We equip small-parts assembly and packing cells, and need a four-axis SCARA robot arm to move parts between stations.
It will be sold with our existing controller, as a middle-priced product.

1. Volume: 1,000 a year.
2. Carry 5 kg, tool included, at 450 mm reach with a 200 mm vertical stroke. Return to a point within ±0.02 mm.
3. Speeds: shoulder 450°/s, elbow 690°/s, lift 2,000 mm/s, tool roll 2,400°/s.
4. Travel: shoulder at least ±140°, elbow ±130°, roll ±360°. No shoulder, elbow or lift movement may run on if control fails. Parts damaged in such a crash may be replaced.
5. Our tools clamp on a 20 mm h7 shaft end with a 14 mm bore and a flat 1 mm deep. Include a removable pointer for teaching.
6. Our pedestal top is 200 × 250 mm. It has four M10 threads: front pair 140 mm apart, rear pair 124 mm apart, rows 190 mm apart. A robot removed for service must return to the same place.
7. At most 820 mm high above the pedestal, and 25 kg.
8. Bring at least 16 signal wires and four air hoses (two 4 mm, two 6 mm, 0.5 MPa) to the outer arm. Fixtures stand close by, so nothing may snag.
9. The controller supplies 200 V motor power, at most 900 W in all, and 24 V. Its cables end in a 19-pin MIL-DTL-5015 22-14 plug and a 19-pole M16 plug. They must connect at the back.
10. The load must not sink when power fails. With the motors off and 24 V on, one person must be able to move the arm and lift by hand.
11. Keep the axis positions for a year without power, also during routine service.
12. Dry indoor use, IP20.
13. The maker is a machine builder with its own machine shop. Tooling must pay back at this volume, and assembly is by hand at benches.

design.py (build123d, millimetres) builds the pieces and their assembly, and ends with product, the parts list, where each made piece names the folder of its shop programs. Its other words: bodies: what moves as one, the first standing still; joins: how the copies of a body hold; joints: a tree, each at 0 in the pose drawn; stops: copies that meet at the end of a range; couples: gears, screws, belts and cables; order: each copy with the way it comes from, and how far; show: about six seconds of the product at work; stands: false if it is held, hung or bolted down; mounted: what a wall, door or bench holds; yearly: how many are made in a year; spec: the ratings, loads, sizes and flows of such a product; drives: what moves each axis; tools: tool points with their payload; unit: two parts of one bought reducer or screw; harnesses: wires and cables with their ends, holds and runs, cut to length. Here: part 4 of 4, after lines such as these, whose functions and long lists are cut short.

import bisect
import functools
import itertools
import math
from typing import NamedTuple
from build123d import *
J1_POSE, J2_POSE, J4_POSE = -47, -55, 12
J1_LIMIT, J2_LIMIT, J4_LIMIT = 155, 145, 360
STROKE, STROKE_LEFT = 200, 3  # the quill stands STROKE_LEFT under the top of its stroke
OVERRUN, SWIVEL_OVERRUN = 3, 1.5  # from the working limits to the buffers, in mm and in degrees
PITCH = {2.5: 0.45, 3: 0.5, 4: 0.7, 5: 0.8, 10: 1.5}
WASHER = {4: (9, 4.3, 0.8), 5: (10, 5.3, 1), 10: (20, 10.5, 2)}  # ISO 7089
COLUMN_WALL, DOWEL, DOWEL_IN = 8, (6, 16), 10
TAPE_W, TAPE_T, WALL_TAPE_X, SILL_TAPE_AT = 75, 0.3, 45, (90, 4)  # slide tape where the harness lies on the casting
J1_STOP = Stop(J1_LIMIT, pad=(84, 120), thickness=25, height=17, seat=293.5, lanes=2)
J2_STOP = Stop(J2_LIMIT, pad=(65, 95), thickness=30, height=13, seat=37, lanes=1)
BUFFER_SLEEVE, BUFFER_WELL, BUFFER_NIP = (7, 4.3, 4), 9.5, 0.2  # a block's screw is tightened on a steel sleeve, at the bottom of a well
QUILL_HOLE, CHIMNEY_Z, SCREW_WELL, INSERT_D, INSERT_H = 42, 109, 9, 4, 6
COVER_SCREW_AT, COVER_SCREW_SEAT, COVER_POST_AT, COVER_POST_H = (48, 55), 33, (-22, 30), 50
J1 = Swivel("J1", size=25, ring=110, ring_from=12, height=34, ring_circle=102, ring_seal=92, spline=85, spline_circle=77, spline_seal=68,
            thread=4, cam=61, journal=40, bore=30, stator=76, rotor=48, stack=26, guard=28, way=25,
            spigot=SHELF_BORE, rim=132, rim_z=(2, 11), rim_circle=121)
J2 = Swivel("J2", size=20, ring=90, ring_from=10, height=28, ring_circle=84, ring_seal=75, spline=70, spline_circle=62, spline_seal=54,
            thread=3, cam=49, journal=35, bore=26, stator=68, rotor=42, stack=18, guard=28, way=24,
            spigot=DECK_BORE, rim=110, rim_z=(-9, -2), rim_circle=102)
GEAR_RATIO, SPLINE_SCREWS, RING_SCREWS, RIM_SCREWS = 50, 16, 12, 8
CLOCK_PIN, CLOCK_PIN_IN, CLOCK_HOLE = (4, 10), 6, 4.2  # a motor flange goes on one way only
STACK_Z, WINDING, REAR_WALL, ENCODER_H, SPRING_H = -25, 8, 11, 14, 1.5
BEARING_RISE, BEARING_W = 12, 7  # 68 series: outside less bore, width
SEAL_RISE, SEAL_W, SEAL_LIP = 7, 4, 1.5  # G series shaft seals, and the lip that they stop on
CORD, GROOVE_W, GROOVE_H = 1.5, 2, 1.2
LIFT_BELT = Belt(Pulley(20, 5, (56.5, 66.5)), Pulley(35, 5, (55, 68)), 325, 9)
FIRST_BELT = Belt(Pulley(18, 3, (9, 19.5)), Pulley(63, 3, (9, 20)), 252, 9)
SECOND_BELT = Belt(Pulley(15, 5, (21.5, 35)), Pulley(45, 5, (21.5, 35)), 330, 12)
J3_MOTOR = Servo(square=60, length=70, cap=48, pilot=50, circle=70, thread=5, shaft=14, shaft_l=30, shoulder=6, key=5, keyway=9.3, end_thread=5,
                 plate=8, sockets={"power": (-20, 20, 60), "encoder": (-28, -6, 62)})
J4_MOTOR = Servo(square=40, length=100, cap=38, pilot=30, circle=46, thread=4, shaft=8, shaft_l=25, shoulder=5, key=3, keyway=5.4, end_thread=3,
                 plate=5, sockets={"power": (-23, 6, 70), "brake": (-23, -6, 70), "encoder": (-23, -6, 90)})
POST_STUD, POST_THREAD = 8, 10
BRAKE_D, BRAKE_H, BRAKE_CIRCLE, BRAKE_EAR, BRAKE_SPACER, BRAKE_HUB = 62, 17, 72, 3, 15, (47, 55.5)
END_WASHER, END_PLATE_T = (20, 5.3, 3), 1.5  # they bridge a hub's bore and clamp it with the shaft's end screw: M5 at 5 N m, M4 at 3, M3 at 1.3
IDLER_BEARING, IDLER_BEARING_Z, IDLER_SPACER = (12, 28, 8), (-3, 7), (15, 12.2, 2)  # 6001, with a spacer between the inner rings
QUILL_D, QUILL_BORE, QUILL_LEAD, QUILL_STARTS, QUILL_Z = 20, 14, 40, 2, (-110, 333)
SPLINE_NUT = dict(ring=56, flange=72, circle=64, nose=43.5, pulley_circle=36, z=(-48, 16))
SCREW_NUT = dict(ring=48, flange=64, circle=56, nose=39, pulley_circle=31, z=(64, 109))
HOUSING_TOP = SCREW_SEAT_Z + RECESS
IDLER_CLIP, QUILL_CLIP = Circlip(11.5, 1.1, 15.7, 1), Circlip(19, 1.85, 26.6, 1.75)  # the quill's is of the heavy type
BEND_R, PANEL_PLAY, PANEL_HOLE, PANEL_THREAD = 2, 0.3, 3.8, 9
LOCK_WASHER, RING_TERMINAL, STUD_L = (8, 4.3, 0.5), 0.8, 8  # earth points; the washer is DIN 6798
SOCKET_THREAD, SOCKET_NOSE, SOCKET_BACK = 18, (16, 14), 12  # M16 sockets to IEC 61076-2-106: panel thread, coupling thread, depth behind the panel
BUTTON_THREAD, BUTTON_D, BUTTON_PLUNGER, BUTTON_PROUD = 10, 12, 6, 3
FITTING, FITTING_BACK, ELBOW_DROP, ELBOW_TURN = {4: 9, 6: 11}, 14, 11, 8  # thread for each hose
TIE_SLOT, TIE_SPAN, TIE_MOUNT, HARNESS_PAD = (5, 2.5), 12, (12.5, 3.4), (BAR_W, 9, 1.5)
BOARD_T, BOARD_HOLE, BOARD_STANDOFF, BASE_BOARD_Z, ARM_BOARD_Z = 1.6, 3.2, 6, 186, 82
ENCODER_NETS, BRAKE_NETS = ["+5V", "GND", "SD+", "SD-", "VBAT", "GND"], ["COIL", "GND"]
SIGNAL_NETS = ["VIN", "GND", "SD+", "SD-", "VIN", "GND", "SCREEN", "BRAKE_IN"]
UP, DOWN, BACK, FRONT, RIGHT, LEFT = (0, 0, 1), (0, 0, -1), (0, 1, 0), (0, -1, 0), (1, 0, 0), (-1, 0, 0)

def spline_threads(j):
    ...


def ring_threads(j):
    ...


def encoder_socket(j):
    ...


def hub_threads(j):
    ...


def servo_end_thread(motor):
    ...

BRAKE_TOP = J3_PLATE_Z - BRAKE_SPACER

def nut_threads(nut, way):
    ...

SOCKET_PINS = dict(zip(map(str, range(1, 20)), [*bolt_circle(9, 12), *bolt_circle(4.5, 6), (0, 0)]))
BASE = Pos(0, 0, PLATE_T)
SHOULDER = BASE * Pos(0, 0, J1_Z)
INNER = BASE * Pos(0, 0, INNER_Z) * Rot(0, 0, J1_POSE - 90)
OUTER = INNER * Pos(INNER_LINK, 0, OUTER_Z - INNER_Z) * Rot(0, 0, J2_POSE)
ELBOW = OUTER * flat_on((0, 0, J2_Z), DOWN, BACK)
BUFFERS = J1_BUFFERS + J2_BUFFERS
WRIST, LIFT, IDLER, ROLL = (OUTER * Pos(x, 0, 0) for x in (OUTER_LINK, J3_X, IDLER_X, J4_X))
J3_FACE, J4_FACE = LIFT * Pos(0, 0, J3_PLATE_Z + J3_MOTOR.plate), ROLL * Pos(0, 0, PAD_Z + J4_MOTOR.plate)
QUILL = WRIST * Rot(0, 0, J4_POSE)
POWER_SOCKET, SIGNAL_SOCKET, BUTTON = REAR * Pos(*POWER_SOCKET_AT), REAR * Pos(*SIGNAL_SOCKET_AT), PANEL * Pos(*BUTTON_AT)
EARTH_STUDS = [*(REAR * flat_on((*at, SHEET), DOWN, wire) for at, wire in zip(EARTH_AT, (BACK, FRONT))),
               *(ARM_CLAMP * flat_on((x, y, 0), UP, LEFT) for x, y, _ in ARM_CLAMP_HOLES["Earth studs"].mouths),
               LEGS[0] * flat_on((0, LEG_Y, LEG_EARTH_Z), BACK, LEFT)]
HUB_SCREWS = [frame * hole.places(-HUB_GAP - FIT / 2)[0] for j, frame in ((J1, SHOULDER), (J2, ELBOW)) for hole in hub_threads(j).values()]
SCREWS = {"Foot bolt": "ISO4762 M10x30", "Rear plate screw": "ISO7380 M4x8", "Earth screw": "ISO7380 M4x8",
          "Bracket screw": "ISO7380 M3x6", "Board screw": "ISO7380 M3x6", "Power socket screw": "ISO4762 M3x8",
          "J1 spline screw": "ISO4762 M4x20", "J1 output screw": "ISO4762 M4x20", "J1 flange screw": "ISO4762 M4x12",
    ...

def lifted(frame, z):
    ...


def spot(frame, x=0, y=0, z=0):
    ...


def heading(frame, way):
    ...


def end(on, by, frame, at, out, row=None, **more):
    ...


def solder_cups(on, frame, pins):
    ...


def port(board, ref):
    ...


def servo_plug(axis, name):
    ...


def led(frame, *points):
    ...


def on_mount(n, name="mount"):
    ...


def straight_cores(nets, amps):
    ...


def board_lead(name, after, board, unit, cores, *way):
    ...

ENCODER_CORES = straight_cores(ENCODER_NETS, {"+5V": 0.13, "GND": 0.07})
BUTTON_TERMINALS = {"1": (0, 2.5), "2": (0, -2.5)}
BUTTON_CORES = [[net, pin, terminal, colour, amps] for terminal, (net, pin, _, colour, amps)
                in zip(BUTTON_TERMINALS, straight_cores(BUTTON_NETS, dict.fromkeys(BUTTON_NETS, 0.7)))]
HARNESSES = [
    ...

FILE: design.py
    board_lead("Signal", "@connector unit", port("Battery", "J1"), solder_cups("Signal socket-1", SIGNAL_SOCKET, SOCKET_PINS),
               straight_cores(SIGNAL_NETS, {"VIN": 0.4, "GND": 0.4, "BRAKE_IN": 0.7}), 115, *led(BASE, (27, 80, 130), (27, 80, 100))),
    board_lead("J1 encoder", "J1 flange screw-1", port("Battery", "J3"),
               end("J1 encoder-1", "JST GH 6", SHOULDER, encoder_socket(J1), DOWN, BACK, after="J1 encoder screw-1"), ENCODER_CORES,
               100, *led(BASE, (-28, 88, 128)), "mount", 95) | {"holds": on_mount(2)},
    board_lead("J2 encoder", "Board screw-5", port("Junction", "J2"), end("J2 encoder-1", "JST GH 6", ELBOW, encoder_socket(J2), DOWN, BACK), ENCODER_CORES,
               80, *led(OUTER, (45, -37, 122), (15, -28, 120))),
    board_lead("J3 encoder", "Board screw-5", port("Junction", "J4"), servo_plug("J3", "encoder"), ENCODER_CORES,
               70, *led(OUTER, (98, -38, 126), (102, -27, 134), (92, -14, 139))),
    board_lead("J4 encoder", "Board screw-5", port("Junction", "J3"), servo_plug("J4", "encoder"), ENCODER_CORES,
               95, *led(OUTER, (55, -37, 128), (33, -30, 128), (38, -12, 125))),
    board_lead("J3 brake", "Board screw-5", port("Junction", "J7"), end("Brake-1", "lead", LIFT * Rot(0, 0, 205), (BRAKE_D / 2, 0, BRAKE_TOP - BRAKE_H + 5), RIGHT, UP),
               straight_cores(BRAKE_NETS, dict.fromkeys(BRAKE_NETS, 0.42)), 80, *led(OUTER, (88, -27, 41), (83, -39, 44))),
    board_lead("J4 brake", "Board screw-5", port("Junction", "J5"), servo_plug("J4", "brake"), straight_cores(BRAKE_NETS, dict.fromkeys(BRAKE_NETS, 0.25)),
               60, *led(OUTER, (29, -35, 88), (36, -14, 102))),
    board_lead("Release", "@user panel unit", port("Junction", "J6"),
               solder_cups("Brake release switch-1", BUTTON, BUTTON_TERMINALS) | {"after": "Brake release switch-1"},
               BUTTON_CORES, 65, *led(OUTER, (27, -36, 76), (42, -25, 94)), "mount", 60) | {"holds": on_mount(4)},
]


# ---- Product data
def named(piece, first, last=None):
    """Copies 1 to first, or first to last."""
    return [f"{piece}-{n}" for n in (range(first, last + 1) if last else range(1, first + 1))]


def made(material, finish, *names):
    return {name: {"folder": name.lower().replace(" ", "_"), "material": material, "finish": finish} for name in names}


def bought(what, finish, grams, material="steel", **more):
    return {"bought": what, "finish": finish, "grams": grams, "material": material, **more}


def tapped(pattern):
    return [{"male": False, "d": pattern.d, "pitch": PITCH[pattern.d], "from": list(mouth), "to": list(Vector(mouth) - Vector(pattern.out) * pattern.depth)}
            for mouth in pattern.mouths]


def thread(male, d, pitch, z0, z1):
    return [{"male": male, "d": d, "pitch": pitch, "from": [0, 0, z0], "to": [0, 0, z1]}]


def panel_part(what, finish, grams, d):
    return bought(what, finish, grams, "brass", threads=thread(True, d, 0.75, 0, PANEL_THREAD))


def post_part(d, height):
    return bought(f"hexagon standoff M{d} x {height}, male and female", "zinc steel", round(height * d / 15),
                  threads=thread(True, d, PITCH[d], 0, -POST_STUD) + thread(False, d, PITCH[d], height, height - POST_THREAD))


def swivel_pieces(j, motor, stator, rotor, spline, flexspline, cam):
    """The pieces of one swivel drive; the numbers are grams."""
    gear = f"strain wave reducer, size {j.size}, ratio {GEAR_RATIO}, SCARA type with crossed roller bearing and both rings tapped, wave generator bored {j.bore}"
    encoder = f"hollow {BUS_ENCODER}, {j.encoder_seat} mm bore"
    return {**made(ALUMINIUM, "aluminium", f"{j.name} motor flange", f"{j.name} motor housing"),
            **made("steel C45", "steel", f"{j.name} rotor shaft"), **made("acetal (POM)", "white plastic", f"{j.name} cable guard"),
            f"{j.name} stator": bought(motor, "copper", stator), f"{j.name} rotor": bought(motor, "blackened steel", rotor),
            f"{j.name} circular spline": bought(gear, "steel", spline, threads=tapped(spline_threads(j))),
            f"{j.name} flexspline": bought(gear, "steel", flexspline, threads=tapped(ring_threads(j))),
            f"{j.name} wave generator": bought(gear, "steel", cam),
            f"{j.name} encoder": bought(encoder, "black plastic", 60, "aluminium"),
            f"{j.name} encoder disc": bought(encoder, "steel", 30, threads=[row for hole in hub_threads(j).values() for row in tapped(hole)]),
            f"{j.name} wave washer": bought(f"wave spring washer for a {j.rear_journal + BEARING_RISE} mm bearing", "blackened steel", 2, "spring steel"),
            f"{j.name} spline O-ring": {"bought": f"ORING {j.spline_seal}x{CORD}"}, f"{j.name} output O-ring": {"bought": f"ORING {j.ring_seal}x{CORD}"}}


def put(copies, way=UP, travel=40):
    return {"put": [copies] if isinstance(copies, str) else copies, "from": list(way), "travel": travel}


def group(name, first, *more):
    return {"group": name, "steps": [{"put": [first] if isinstance(first, str) else first}, *more]}


def races(bearing):
    """Both rings of a bearing such as 6807-2."""
    size, number = bearing.split("-")
    return [f"Bearing {size} {ring} ring-{number}" for ring in ("inner", "outer")]


def earth_point(n):
    return [f"Earth {piece}-{n}" for piece in ("stud", "lock washer", "nut")]


def earth_steps(n):
    # Washer and nut come off again for the ring terminal when the harness is laid
    stud, washer, nut = earth_point(n)
    return [put(stud, heading(EARTH_STUDS[n - 1], DOWN)), *(put(copy, heading(EARTH_STUDS[n - 1], UP)) for copy in (washer, nut))]


def buffer_steps(name, *numbers):
    return [put(copy, heading(BUFFERS[n - 1], UP)) for k, n in enumerate(numbers, 1)
            for copy in (f"{name} stop buffer-{k}", *buffer_fixings(n))]


def buffer_fixings(*numbers):
    return [f"Buffer {piece}-{n}" for n in numbers for piece in ("sleeve", "washer", "screw")]


def swivel_steps(name, n, front, rear, seal, gear_side, motor_side):
    """A swivel drive is built on the bench: rotor, stator, then both onto the flange behind the gear."""
    return [group(f"{name} rotor unit", f"{name} rotor shaft-1", put(f"{name} rotor-1", motor_side, 70), put(races(front), gear_side), put(races(rear), motor_side)),
            group(f"{name} stator unit", f"{name} motor housing-1", put(f"{name} wave washer-1", gear_side, 70), put(f"{name} stator-1", gear_side, 70)),
            group(f"{name} drive", f"{name} motor flange-1", put(seal, motor_side), put(f"{name} spline O-ring-1", gear_side),
                  put([f"{name} circular spline-1", f"{name} flexspline-1", f"{name} wave generator-1"], gear_side),
                  put(named(f"{name} spline screw", SPLINE_SCREWS), motor_side), put(f"@{name} rotor unit", motor_side),
                  put(named("Wave generator screw", 4 * n - 3, 4 * n), gear_side, 50), put(f"@{name} stator unit", motor_side, 90),
                  put(named("Motor housing screw", 4 * n - 3, 4 * n), motor_side, 90), put([f"{name} encoder-1", f"{name} encoder disc-1"], motor_side),
                  *[put("@J2 bush unit")] * (name == "J2"), put(named(f"{name} encoder screw", 2), motor_side),
                  *(put(f"Hub set screw-{k}", heading(HUB_SCREWS[k - 1], UP)) for k in (2 * n - 1, 2 * n)))]


def swivel_rotor(name, n, front, rear):
    return [f"{name} rotor shaft-1", f"{name} rotor-1", f"{name} encoder disc-1", f"{name} wave generator-1", races(front)[0], races(rear)[0],
            *named("Wave generator screw", 4 * n - 3, 4 * n), *named("Hub set screw", 2 * n - 1, 2 * n)]


def swivel_joins(name, front, rear, seal):
    shaft, flange = f"{name} rotor shaft-1", f"{name} motor flange-1"
    return [[f"{name} rotor-1", shaft, "glue"], [f"{name} stator-1", f"{name} motor housing-1", "glue"],
            [races(front)[0], shaft, "press"], [races(rear)[0], shaft, "press"], [races(front)[1], flange, "glue"], [seal, flange, "press"]]


def hinge(name, on, moves, frame, limit=None, pose=0):
    return {"name": name, "type": "hinge", "on": on, "moves": moves, "at": spot(frame), "axis": list(UP), **({"range": [-limit - pose, limit - pose]} if limit else {})}


ALUMINIUM, CASTING, SHEET_STEEL, END_PLATE_STEEL, IVORY = "aluminium 6061-T6", "aluminium A356", "steel DC01", "structural steel S355", "#e4e2d0"
SCREW_SPLINE = f"ball screw spline {QUILL_D} x {QUILL_LEAD} lead, hollow shaft with finished ends, with rotary screw nut and rotary spline nut"
BUS_ENCODER = "absolute encoder, 17 bit, battery backed, addressable on a multi-drop RS-485 bus"
J3_SERVO = f"AC servo motor 200 V 200 W 0.64 N m, 6000 rpm, with {BUS_ENCODER}"
J4_SERVO = f"AC servo motor 200 V 100 W 0.32 N m, 6000 rpm, with spring-applied holding brake (24 V, 0.25 A, 0.32 N m) and {BUS_ENCODER}"
BRAKE = "spring-applied brake 24 V 10 W, 2 N m"
PUSH_BUTTON = "momentary push button switch, 30 V DC 3 A, M10 bush"
SLIDE_TAPES = ["Wall slide tape-1", "Sill slide tape-1"]
SIDE_L, SIDE_R = heading(OUTER, BACK), heading(OUTER, FRONT)

product = {
    "name": "Four-axis SCARA robot arm, 450 mm reach, 5 kg",
    "yearly": 1000,
    "pieces": {
        **made(ALUMINIUM, "aluminium", "Mounting plate", "Nut housing", "Bearing block", "J3 motor plate", "Motor stand", "J2 bush holder",
               "J3 motor pulley", "J4 motor pulley", "Screw nut pulley", "Spline nut pulley", "Intermediate pulley"),
        **made(CASTING, "#7d819c paint", "Column"), **made(CASTING, f"{IVORY} paint", "Inner arm", "Outer arm frame"),
        **made("ABS", "#ebe3bf plastic", "Cover"), **made("ABS", f"{IVORY} plastic", "Nose", "Inner arm lid"),
        **made("aluminium 5052-H32", f"{IVORY} paint", "Shoulder lid"),
        **made(SHEET_STEEL, "zinc steel", "Connector plate", "Service cover", "Base harness clamp", "Arm harness clamp", "Elbow harness clamp",
               "Panel leg", "User panel", "J3 pulley flange"),
        **made(END_PLATE_STEEL, "zinc steel", "J4 pulley flange", "Intermediate pulley flange"),
        **made("mild steel S235", "zinc steel", "J4 motor plate"),
        **made("stainless steel 304", "stainless steel", "J2 cable liner"), **made("acetal (POM)", "white plastic", "J2 cable bush"),
        **made("steel C45", "steel", "Intermediate shaft"), **made("steel C45", "nickel", "Stop collar"), **made("stainless steel 303", "stainless steel", "Tool pin"),
        **made("TPU", "#c9ad5c plastic", "Quill buffer"), **made("TPU", f"{IVORY} plastic", "J1 stop buffer", "J2 stop buffer"),
        **made(ALUMINIUM, "black anodised", "Tool clamp", "Pin holder"), **made("FR4", "green", "Battery board", "Junction board"),
        **swivel_pieces(J1, "frameless AC servo motor 200 V 400 W 1.27 N m, 6000 rpm", 620, 140, 520, 720, 200),
        **swivel_pieces(J2, "frameless AC servo motor 200 V 200 W 0.64 N m, 6000 rpm", 380, 80, 320, 440, 130),
        "Quill": bought(SCREW_SPLINE, "steel", 530),
        "Spline nut ring": bought(SCREW_SPLINE, "steel", 280), "Spline nut": bought(SCREW_SPLINE, "steel", 420, threads=tapped(nut_threads(SPLINE_NUT, -1))),
        "Screw nut ring": bought(SCREW_SPLINE, "steel", 220), "Screw nut": bought(SCREW_SPLINE, "steel", 320, threads=tapped(nut_threads(SCREW_NUT, 1))),
        "J3 motor": bought(J3_SERVO, "black paint", 620), "J3 rotor": bought(J3_SERVO, "steel", 280, threads=tapped(servo_end_thread(J3_MOTOR))),
        "J4 motor": bought(J4_SERVO, "black paint", 500), "J4 rotor": bought(J4_SERVO, "steel", 150, threads=tapped(servo_end_thread(J4_MOTOR))),
        "Brake": bought(BRAKE, "zinc steel", 290), "Brake disc": bought(BRAKE, "blackened steel", 40),
        **{name: bought(f"toothed belt HTD {belt.length}-{belt.driver.pitch}M, {belt.width} mm wide", "black rubber", grams, "rubber")
           for name, belt, grams in (("J3 belt", LIFT_BELT, 12), ("J4 first belt", FIRST_BELT, 6), ("J4 second belt", SECOND_BELT, 15))},
        **{f"Bearing {size} {ring} ring": bought(f"ball bearing {size} ZZ, {bore} x {bore + BEARING_RISE} x {BEARING_W}", "steel", round(bore * share))
           for size, bore in ((6806, 30), (6807, 35), (6808, 40)) for ring, share in (("inner", 0.3), ("outer", 0.5))},
        **{f"Bearing 6001 {ring} ring": bought("ball bearing 6001 ZZ, {} x {} x {}".format(*IDLER_BEARING), "steel", grams) for ring, grams in (("inner", 8), ("outer", 14))},
        **{f"Shaft seal {d}": bought(f"shaft seal {d} x {d + SEAL_RISE} x {SEAL_W}", "black rubber", 3, "rubber FKM") for d in (35, 40, 45)},
        "Power socket": bought("flanged power inlet MIL-DTL-5015 22-14P, 19 pins, 500 V 13 A, with leading earth pin", "nickel", 55, "aluminium"),
        "Signal socket": panel_part("M16 panel socket, 19 poles, key B", "nickel", 20, SOCKET_THREAD),
        "User socket": panel_part("M16 panel socket, 19 poles and screen tag, key A", "nickel", 20, SOCKET_THREAD),
        "Brake release switch": panel_part(PUSH_BUTTON, "nickel", 7, BUTTON_THREAD), "Brake release button": bought(PUSH_BUTTON, "black plastic", 0.5, "PA6"),
        **{f"{size} air {kind}": panel_part(f"push-in bulkhead {kind} for {hose} mm hose", "nickel", 2 * hose, FITTING[hose])
           for size, hose in (("Small", 4), ("Large", 6)) for kind in ("union", "elbow")},
        **{f"Panel nut M{d}": bought(f"panel nut M{d} x 0.75", "nickel", round(d / 8, 1), "brass", threads=thread(False, d, 0.75, 0, 3))
           for d in (*FITTING.values(), BUTTON_THREAD, SOCKET_THREAD)},
        "Cover post": post_part(4, COVER_POST_H), "Bearing spacer": bought("inner ring spacer {1} x {0} x {2}".format(*IDLER_SPACER), "steel", 0.9),
        "Brake spacer": bought(f"spacer sleeve 4.3 x 7 x {BRAKE_SPACER}", "zinc steel", 3), "Shaft end washer": bought("shaft end washer {1} x {0} x {2}".format(*END_WASHER), "zinc steel", 7),
        "Buffer sleeve": bought("spacer sleeve {1} x {0} x {2}".format(*BUFFER_SLEEVE), "zinc steel", 0.8), "Buffer washer": {"bought": "ISO7089 M4"},
        "Circlip": bought("circlip DIN 471 12 x 1", "blackened steel", 0.5, "spring steel", flexible=True),
        "Quill circlip": bought(f"circlip DIN 471 {QUILL_D} x {QUILL_CLIP.t}", "blackened steel", 3.1, "spring steel"),
        "Tie mount": bought("self-adhesive cable tie mount 12.5 x 12.5", "white plastic", 0.3, "PA6"),
        "Diamond pin": bought("diamond locating pin 6 x 16", "steel", 3), "Earth lock washer": bought("serrated lock washer DIN 6798 A 4.3", "zinc steel", 0.15),
        "Foot dowel": {"bought": "ISO2338 {}x{}".format(*DOWEL)}, "Clocking pin": {"bought": "ISO2338 {}x{}".format(*CLOCK_PIN)},
        **{f"Washer M{d}": {"bought": f"ISO7089 M{d}"} for d in WASHER},
        "Clinch nut": {"bought": "CLINCH M3"}, "Earth stud": {"bought": f"STUD M4x{STUD_L}"}, "Earth nut": {"bought": "ISO4032 M4"},
        "Harness pad": bought("self-adhesive rubber pad {} x {} x {}".format(*HARNESS_PAD), "black rubber", 0.3, "rubber EPDM"),
        **{f"{place} slide tape": bought(f"self-adhesive UHMW-PE slide tape {TAPE_W} x {TAPE_T}, cut off the roll", "white plastic", 0.8, "PE", flexible=True)
           for place in ("Wall", "Sill")},
        "Board standoff": {"bought": f"STANDOFF M3x{BOARD_STANDOFF}"}, "Cover insert": {"bought": f"INSERT M3x{INSERT_H}"},
        **{name: {"bought": size} for name, size in SCREWS.items()},
    },
    "bodies": {
        "base": ["Mounting plate-1", "Column-1"],
        "J1 rotor": swivel_rotor("J1", 1, "6808-1", "6807-1"),
        "inner arm": ["Inner arm-1", *named("J2 stop buffer", 2), "J2 cable liner-1", "Shoulder lid-1", "Inner arm lid-1", "Arm harness clamp-1", "Shaft seal 45-1", "Shaft seal 40-2",
                      *(f"{j} {piece}-1" for j in ("J1", "J2") for piece in ("flexspline", "output O-ring", "cable guard")),
                      *named("J1 output screw", RING_SCREWS), *named("J2 output screw", RING_SCREWS), *named("Guard screw", 4), *buffer_fixings(3, 4), *SLIDE_TAPES,
                      *named("Shoulder lid screw", 3), *named("Lid screw", 6), *named("Harness clamp screw", 2), "Harness pad-2", *earth_point(3), *earth_point(4)],
        "outer arm": ["Outer arm frame-1", "Cover-1", "Nose-1", "Nut housing-1", "Spline nut ring-1", "Screw nut ring-1", "Shaft seal 35-1",
                      *(f"J2 {piece}-1" for piece in ("motor flange", "motor housing", "stator", "wave washer", "encoder", "circular spline", "spline O-ring")),
                      races("6807-2")[1], races("6806-1")[1], *named("Bearing 6001 outer ring", 2), "Bearing block-1",
                      *named("J2 spline screw", SPLINE_SCREWS), *named("J2 flange screw", RIM_SCREWS), *named("Motor housing screw", 5, 8),
                      *named("J2 encoder screw", 2), "J2 bush holder-1", "J2 cable bush-1", "Clocking pin-2", *named("Motor stand", 2), *named("Rotary nut screw", 12),
                      "J3 motor plate-1", "J3 motor-1", "J3 belt-1", "Brake-1", *named("Brake spacer", 3), *named("Brake screw", 3),
                      "J4 motor plate-1", "J4 motor-1", "J4 first belt-1", "J4 second belt-1",
                      "User panel-1", "Elbow harness clamp-1", "Tie mount-4", "Junction board-1", "User socket-2", "Panel nut M18-3",
                      "Brake release switch-1", "Brake release button-1", "Panel nut M10-1",
                      *named("Panel nut M9", 3, 4), *named("Panel nut M11", 3, 4), *named("Bracket screw", 3, 8),
                      *named("Board standoff", 5, 8), *named("Board screw", 5, 8), *named("Clinch nut", 3, 10), "Harness pad-3", *earth_point(5),
                      *(copy for piece in ("Cover insert", "Rear cover screw", "Cover post", "Front cover screw", "Top cover screw", "J4 plate screw",
                                           "Bearing block screw", "Panel leg", "Leg screw", "Small air elbow", "Large air elbow") for copy in named(piece, 2)),
                      *(copy for piece in ("Nose screw", "Nut housing screw", "J3 plate screw", "J3 motor screw", "J4 motor screw",
                                           "Washer M4", "Washer M5") for copy in named(piece, 4))],
        "J2 rotor": swivel_rotor("J2", 2, "6807-2", "6806-1"),
        "spline nut": ["Spline nut-1", "Spline nut pulley-1", *named("J4 pulley screw", 6)],
        "quill": ["Quill-1", *named("Quill buffer", 2), *named("Stop collar", 2), *named("Clamp screw", 4), "Tool clamp-1", "Pin holder-1",
                  *named("Holder thread lock screw", 2), "Tool pin-1", "Pin set screw-1", "Tool set screw-1", *named("Quill circlip", 2)],
        "screw nut": ["Screw nut-1", "Screw nut pulley-1", *named("J3 pulley screw", 6)],
        "J3 rotor": ["J3 rotor-1", "J3 motor pulley-1", "J3 pulley flange-1", "Brake disc-1", "Shaft end washer-1", "J3 thread lock screw-1"],
        "intermediate shaft": ["Intermediate shaft-1", *named("Bearing 6001 inner ring", 2), "Bearing spacer-1", "Circlip-1", "Intermediate pulley-1",
                               "Intermediate pulley flange-1", "Intermediate thread lock screw-1"],
        "J4 rotor": ["J4 rotor-1", "J4 motor pulley-1", "J4 pulley flange-1", "J4 thread lock screw-1"],
    },
    # Glue is retaining compound on stators, rotors and bearing rings, urethane adhesive on the quill's buffers, and the parts' own adhesive on tie mounts, pads and tape.
    "joins": [
        *swivel_joins("J1", "6808-1", "6807-1", "Shaft seal 40-1"), *swivel_joins("J2", "6807-2", "6806-1", "Shaft seal 35-1"),
        *([copy, "Mounting plate-1", "press"] for copy in ("Foot dowel-1", "Diamond pin-1")),
        *([copy, "Inner arm-1", "press"] for copy in ("Shaft seal 45-1", "Shaft seal 40-2")),
        ["Clocking pin-1", "Column-1", "press"], ["Clocking pin-2", "Outer arm frame-1", "press"], ["J2 cable liner-1", "J2 cable guard-1", "press"],
        ["J2 cable bush-1", "J2 bush holder-1", "press"],
        *([copy, sheet, "press"] for copy, sheet in zip(named("Clinch nut", 14), ["Base harness clamp-1"] * 2 + ["Panel leg-1"] * 4 + ["Panel leg-2"] * 2
                                                        + ["User panel-1"] * 2 + ["Connector plate-1"] * 4)),
        *([copy, sheet, "press"] for copy, sheet in zip(named("Earth stud", 5), ["Connector plate-1"] * 2 + ["Arm harness clamp-1"] * 2 + ["Panel leg-1"])),
        *([copy, f"{place} harness clamp-1", "glue"] for copy, place in zip(named("Harness pad", 3), ("Base", "Arm", "Elbow"))),
        *([copy, "Inner arm-1", "glue"] for copy in SLIDE_TAPES),
        *([copy, "Service cover-1", "press"] for copy in named("Board standoff", 4)),
        *([copy, "Panel leg-2", "press"] for copy in named("Board standoff", 5, 8)),
        *([copy, "Cover-1", "press"] for copy in named("Cover insert", 2)),  # knurled, and sunk in hot
        *([copy, "Bearing block-1", "glue"] for copy in named("Bearing 6001 outer ring", 2)),
        *([copy, "Intermediate shaft-1", "press"] for copy in named("Bearing 6001 inner ring", 2)),
        *([copy, wall, "glue"] for copy, wall in zip(named("Tie mount", 4), ["Column-1"] * 3 + ["Panel leg-2"])),
        ["Intermediate pulley-1", "Intermediate shaft-1", "press"], ["Circlip-1", "Intermediate shaft-1", "snap"],
        *([copy, "Quill-1", "snap"] for copy in named("Quill circlip", 2)),
        *([copy, "Quill-1", "clamp"] for copy in (*named("Stop collar", 2), "Tool clamp-1")),
        *([f"Quill buffer-{n}", f"Stop collar-{n}", "glue"] for n in (1, 2)),
    ],
    # With the elbow folded, collar and tool can meet the column, its connector box and the J1 stop at any height of the quill:
    # the controller keeps them out of that room, as it does out of the cables behind it.
    "joints": [
        hinge("J1", "base", "inner arm", lifted(SHOULDER, 20), J1_LIMIT, J1_POSE),
        hinge("J2", "inner arm", "outer arm", lifted(ELBOW, 16), J2_LIMIT, J2_POSE),
        hinge("J4", "outer arm", "spline nut", WRIST, J4_LIMIT, J4_POSE),
        {"name": "J3", "type": "slide", "on": "spline nut", "moves": "quill", "at": spot(WRIST), "axis": list(UP), "range": [STROKE_LEFT - STROKE, STROKE_LEFT]},
        hinge("J1 rotor", "base", "J1 rotor", lifted(SHOULDER, STACK_Z)),
        hinge("J2 rotor", "outer arm", "J2 rotor", lifted(ELBOW, STACK_Z)),
        hinge("screw nut", "outer arm", "screw nut", lifted(WRIST, HOUSING_TOP)),
        hinge("J3 rotor", "outer arm", "J3 rotor", J3_FACE),
        hinge("intermediate shaft", "outer arm", "intermediate shaft", IDLER),
        hinge("J4 rotor", "outer arm", "J4 rotor", J4_FACE),
    ],
    "stops": [*({"joint": name, "at": way * (stop.limit + SWIVEL_OVERRUN) - pose, "between": [link, f"{name} stop buffer-{n}"]}
                for name, stop, pose, link in (("J1", J1_STOP, J1_POSE, "Inner arm-1"), ("J2", J2_STOP, J2_POSE, "Outer arm frame-1")) for n, way in ((1, -1), (2, 1))),
              {"joint": "J3", "at": STROKE_LEFT + OVERRUN, "between": ["Quill buffer-1", "Spline nut-1"]},
              {"joint": "J3", "at": STROKE_LEFT - STROKE - OVERRUN, "between": ["Quill buffer-2", "Screw nut-1"]}],
    "couples": [
        {"follows": "J1 rotor", "drive": "J1", "ratio": -GEAR_RATIO, "between": ["J1 wave generator-1", "J1 flexspline-1"], "unit": True},
        {"follows": "J2 rotor", "drive": "J2", "ratio": GEAR_RATIO, "between": ["J2 wave generator-1", "J2 flexspline-1"], "unit": True},
        # The screw nut also follows J4, turn for turn, so that a roll doesn't lift the quill; a couple has one driver only
        {"follows": "screw nut", "drive": "J3", "ratio": -360 / QUILL_LEAD, "between": ["Screw nut-1", "Quill-1"], "unit": True},
        {"follows": "J3 rotor", "drive": "screw nut", "between": ["J3 motor pulley-1", "Screw nut pulley-1"], "belt": "J3 belt-1"},
        {"follows": "intermediate shaft", "drive": "J4", "between": ["Intermediate pulley-1", "Spline nut pulley-1"], "belt": "J4 second belt-1"},
        {"follows": "J4 rotor", "drive": "intermediate shaft", "between": ["J4 motor pulley-1", "Intermediate pulley-1"], "belt": "J4 first belt-1"},
    ],
    # The gears limit J1 and the peak of J2; the motors limit the rest, at efficiencies of 0.75 (J2), 0.85 (J3) and 0.9 (J4).
    # The quill keeps its height only while both its nuts are held, so J3 and J4 each have a brake.
    "drives": [{"joint": "J1", "by": ["J1 stator-1", "J1 rotor-1"], "rated": 39, "peak": 98, "speed": 450, "brake": False},
               {"joint": "J2", "by": ["J2 stator-1", "J2 rotor-1"], "rated": 24, "peak": 56, "speed": 690, "brake": False},
               {"joint": "J3", "by": ["J3 motor-1", "J3 rotor-1"], "rated": 150, "peak": 450, "speed": 2000, "brake": True, "with": "J4"},
               {"joint": "J4", "by": ["J4 motor-1", "J4 rotor-1"], "rated": 3, "peak": 9, "speed": 2400, "brake": True}],
    "tools": [{"on": "Quill-1", "at": spot(QUILL, z=QUILL_Z[0]), "payload_kg": 5}],
    "harnesses": HARNESSES,
    # Belts go on slack, with motor plates and bearing block slid toward the quill, and are then pulled tight by a spring balance; here all stand in their last place
    "order": [
        {"put": ["Mounting plate-1"]}, put(["Foot dowel-1", "Diamond pin-1"]), put("Column-1"), put(named("Washer M10", 4)), put(named("Foot bolt", 4)),
        put("Earth lock washer-6", BACK), put("Earth screw-1", BACK),
        *({"put": [copy], "path": [[inward, 0, 0], [0, 70, 0]]} for copy, inward in zip(named("Tie mount", 3), (-20, 20, 20))),
        *swivel_steps("J1", 1, "6808-1", "6807-1", "Shaft seal 40-1", UP, DOWN),
        put("Clocking pin-1"), put("@J1 drive", UP, 130), put(named("J1 flange screw", RIM_SCREWS)), *buffer_steps("J1", 1, 2),

        put("J1 output O-ring-1"),
        group("arm clamp unit", "Arm harness clamp-1", *earth_steps(3), *earth_steps(4), put("Harness pad-2")),
        group("inner arm unit", "Inner arm-1", put("Shaft seal 45-1", DOWN), put("Shaft seal 40-2"), *buffer_steps("J2", 3, 4),
              *({"put": [copy], "path": [heading(INNER, way) for way in ((0, -3, 0), (85, -15, 0), (0, 0, -60))]} for copy in SLIDE_TAPES)),
        put("@inner arm unit"), put(named("J1 output screw", RING_SCREWS), UP, 70), put("J1 cable guard-1", UP, 190), put(named("Guard screw", 2), UP, 60),
        put("@arm clamp unit"), put(named("Harness clamp screw", 2), UP, 60),
        group("J2 bush unit", "J2 bush holder-1", put("J2 cable bush-1", DOWN)),
        *swivel_steps("J2", 2, "6807-2", "6806-1", "Shaft seal 35-1", DOWN, UP),
        # The bare shaft stands on the anvil while both bearings are pressed on by their inner rings; they then slide into the block, and are bonded
        group("intermediate shaft unit", "Intermediate shaft-1", put(races("6001-2"), DOWN), put("Bearing spacer-1", DOWN), put(races("6001-1"), DOWN), put("Circlip-1", DOWN)),
        group("intermediate unit", "Bearing block-1", put("@intermediate shaft unit")),
        group("J4 motor unit", "J4 motor plate-1", put(["J4 motor-1", "J4 rotor-1"]), put(named("J4 motor screw", 4), UP, 80),
              put("J4 motor pulley-1", DOWN), put("J4 first belt-1", DOWN), put("J4 pulley flange-1", DOWN), put("J4 thread lock screw-1", DOWN)),
        group("screw nut unit", "Nut housing-1", put(["Screw nut ring-1", "Screw nut-1"]), put(named("Rotary nut screw", 7, 12), UP, 50),
              put("Screw nut pulley-1", DOWN, 70), put(named("J3 pulley screw", 6), DOWN, 70)),
        group("J3 motor unit", "J3 motor plate-1", put(["J3 motor-1", "J3 rotor-1"]), put(named("J3 motor screw", 4), UP, 80),
              put("J3 motor pulley-1", DOWN), put("J3 belt-1", DOWN), put("J3 pulley flange-1", DOWN), put(named("Brake spacer", 3), DOWN),
              put(["Brake-1", "Brake disc-1"], DOWN), put(named("Brake screw", 3), DOWN), put("Shaft end washer-1", DOWN), put("J3 thread lock screw-1", DOWN)),
        group("earth leg", "Panel leg-1", put(named("Clinch nut", 3, 6), SIDE_R), *earth_steps(5)),
        group("board leg", "Panel leg-2", put(named("Clinch nut", 7, 8), SIDE_L), put(named("Board standoff", 5, 8), SIDE_L), put("Tie mount-4", SIDE_L)),
        group("elbow clamp unit", "Elbow harness clamp-1", put("Harness pad-3", heading(OUTER, RIGHT), 120)),
        group("outer arm unit", "Outer arm frame-1", put("Clocking pin-2"),
              put("@J2 drive", UP, 70), put(named("J2 flange screw", RIM_SCREWS), UP, 100),
              put(["Spline nut ring-1", "Spline nut-1"], UP, 110), put(named("Rotary nut screw", 6), UP, 60),
              put("Spline nut pulley-1"), put(named("J4 pulley screw", 6)),
              put("@intermediate unit", DOWN, 50), put(named("Washer M4", 3, 4), DOWN), put(named("Bearing block screw", 2), DOWN), put("Intermediate pulley-1"),
              put("@J4 motor unit", UP, 60), put(named("Washer M4", 2)), put(named("J4 plate screw", 2)),
              put("J4 second belt-1"), put("Intermediate pulley flange-1"), put("Intermediate thread lock screw-1"),
              put(named("Motor stand", 2)), put("@J3 motor unit", UP, 100), put(named("Washer M5", 4), UP, 100), put(named("J3 plate screw", 4), UP, 100),
              put("@screw nut unit", UP, 100), put(named("Nut housing screw", 4), UP, 110), put(named("Cover post", 2)),
              put("@earth leg", UP, 100), put("@board leg", UP, 100), put(named("Leg screw", 2), UP, 140),
              put("Junction board-1", SIDE_R), put(named("Board screw", 5, 8), SIDE_R),
              put("@elbow clamp unit", SIDE_L, 60), put(named("Bracket screw", 7, 8), SIDE_L),
              put("Quill-1", DOWN, 390),  # grooved end first; it spins the screw nut and pushes out the mandrels that keep the balls in both nuts
              put("Nose-1", DOWN, 120), put(named("Nose screw", 4), DOWN, 70)),
        put("J2 output O-ring-1"), put("@outer arm unit", UP, 70), put(named("J2 output screw", RING_SCREWS), DOWN, 70),
        group("J2 guard unit", "J2 cable guard-1", put("J2 cable liner-1")), put("@J2 guard unit", DOWN, 180), put(named("Guard screw", 3, 4), DOWN, 60),
        group("base clamp unit", "Base harness clamp-1", put(named("Clinch nut", 2), FRONT, 100), put("Harness pad-1")),
        group("connector unit", "Connector plate-1", *earth_steps(1), *earth_steps(2), put(named("Clinch nut", 11, 14), FRONT),
              put(["Signal socket-1", "User socket-1", *named("Small air union", 2), *named("Large air union", 2)], FRONT),
              put([*named("Panel nut M18", 2), *named("Panel nut M11", 2), *named("Panel nut M9", 2)], BACK),
              put("Power socket-1", BACK), put(named("Power socket screw", 4), BACK),
              put("@base clamp unit", FRONT), put(named("Bracket screw", 2), BACK)),
        put("@connector unit", BACK, 110), put(named("Rear plate screw", 4), BACK),
        group("user panel unit", "User panel-1", put(named("Clinch nut", 9, 10), DOWN),
              put("User socket-2", DOWN), put("Panel nut M18-3"), put(["Brake release switch-1", "Brake release button-1"], DOWN), put("Panel nut M10-1"),
              put([*named("Small air elbow", 2), *named("Large air elbow", 2)], DOWN), put(named("Panel nut M11", 3, 4)), put(named("Panel nut M9", 3, 4))),
        put("@user panel unit"), put(named("Bracket screw", 3, 4), SIDE_L), put(named("Bracket screw", 5, 6), SIDE_R),
        group("service unit", "Service cover-1", put(named("Board standoff", 4), BACK), put("Battery board-1", FRONT), put(named("Board screw", 4), FRONT)),
        put("@service unit", BACK), put(named("Rear plate screw", 5, 8), BACK),
        put("Shoulder lid-1"), put(named("Shoulder lid screw", 3)), put("Inner arm lid-1", DOWN, 10), put(named("Lid screw", 6), DOWN),
        group("cover unit", "Cover-1", put(named("Cover insert", 2), DOWN)),
        put("@cover unit", UP, 310), put(named("Rear cover screw", 2), DOWN, 60), put(named("Front cover screw", 2)), put(named("Top cover screw", 2)),
        put("Quill buffer-2"), put("Stop collar-2"), put("Quill circlip-2"), put("Clamp screw-2", heading(QUILL, BACK)),
        put("Quill buffer-1", DOWN, 70), put("Stop collar-1", DOWN, 60), put("Quill circlip-1", DOWN), put("Clamp screw-1", heading(QUILL, FRONT)),
        group("tool", "Tool clamp-1", put("Pin holder-1", heading(QUILL, RIGHT)), put(named("Holder thread lock screw", 2), heading(QUILL, RIGHT))),
        put("@tool", DOWN, 50), put("Tool set screw-1", heading(QUILL, RIGHT)), put(named("Clamp screw", 3, 4), heading(QUILL, BACK)),
        put("Tool pin-1", DOWN, 90), put("Pin set screw-1", heading(QUILL, RIGHT)),
    ],
    "show": [{"move": {"J3": -180}, "seconds": 0.7}, {"move": {"J3": 0}, "seconds": 0.6},
             {"move": {"J1": 120, "J2": -20, "J4": 180}, "seconds": 1.2}, {"move": {"J3": -180}, "seconds": 0.6},
             {"move": {"J4": -90}, "seconds": 0.5}, {"move": {"J3": 0}, "seconds": 0.6},
             {"move": {"J1": -10, "J2": 150, "J4": 90}, "seconds": 1.1}, {"move": {"J1": 0, "J2": 0, "J4": 0}, "seconds": 1}],
    "stands": False,
    "mounted": ["Mounting plate-1"],  # by four M10 screws that belong to the pedestal
    "spec": {"grams": 22700, "volts": 200, "watts": 900, "ip": 20},
}
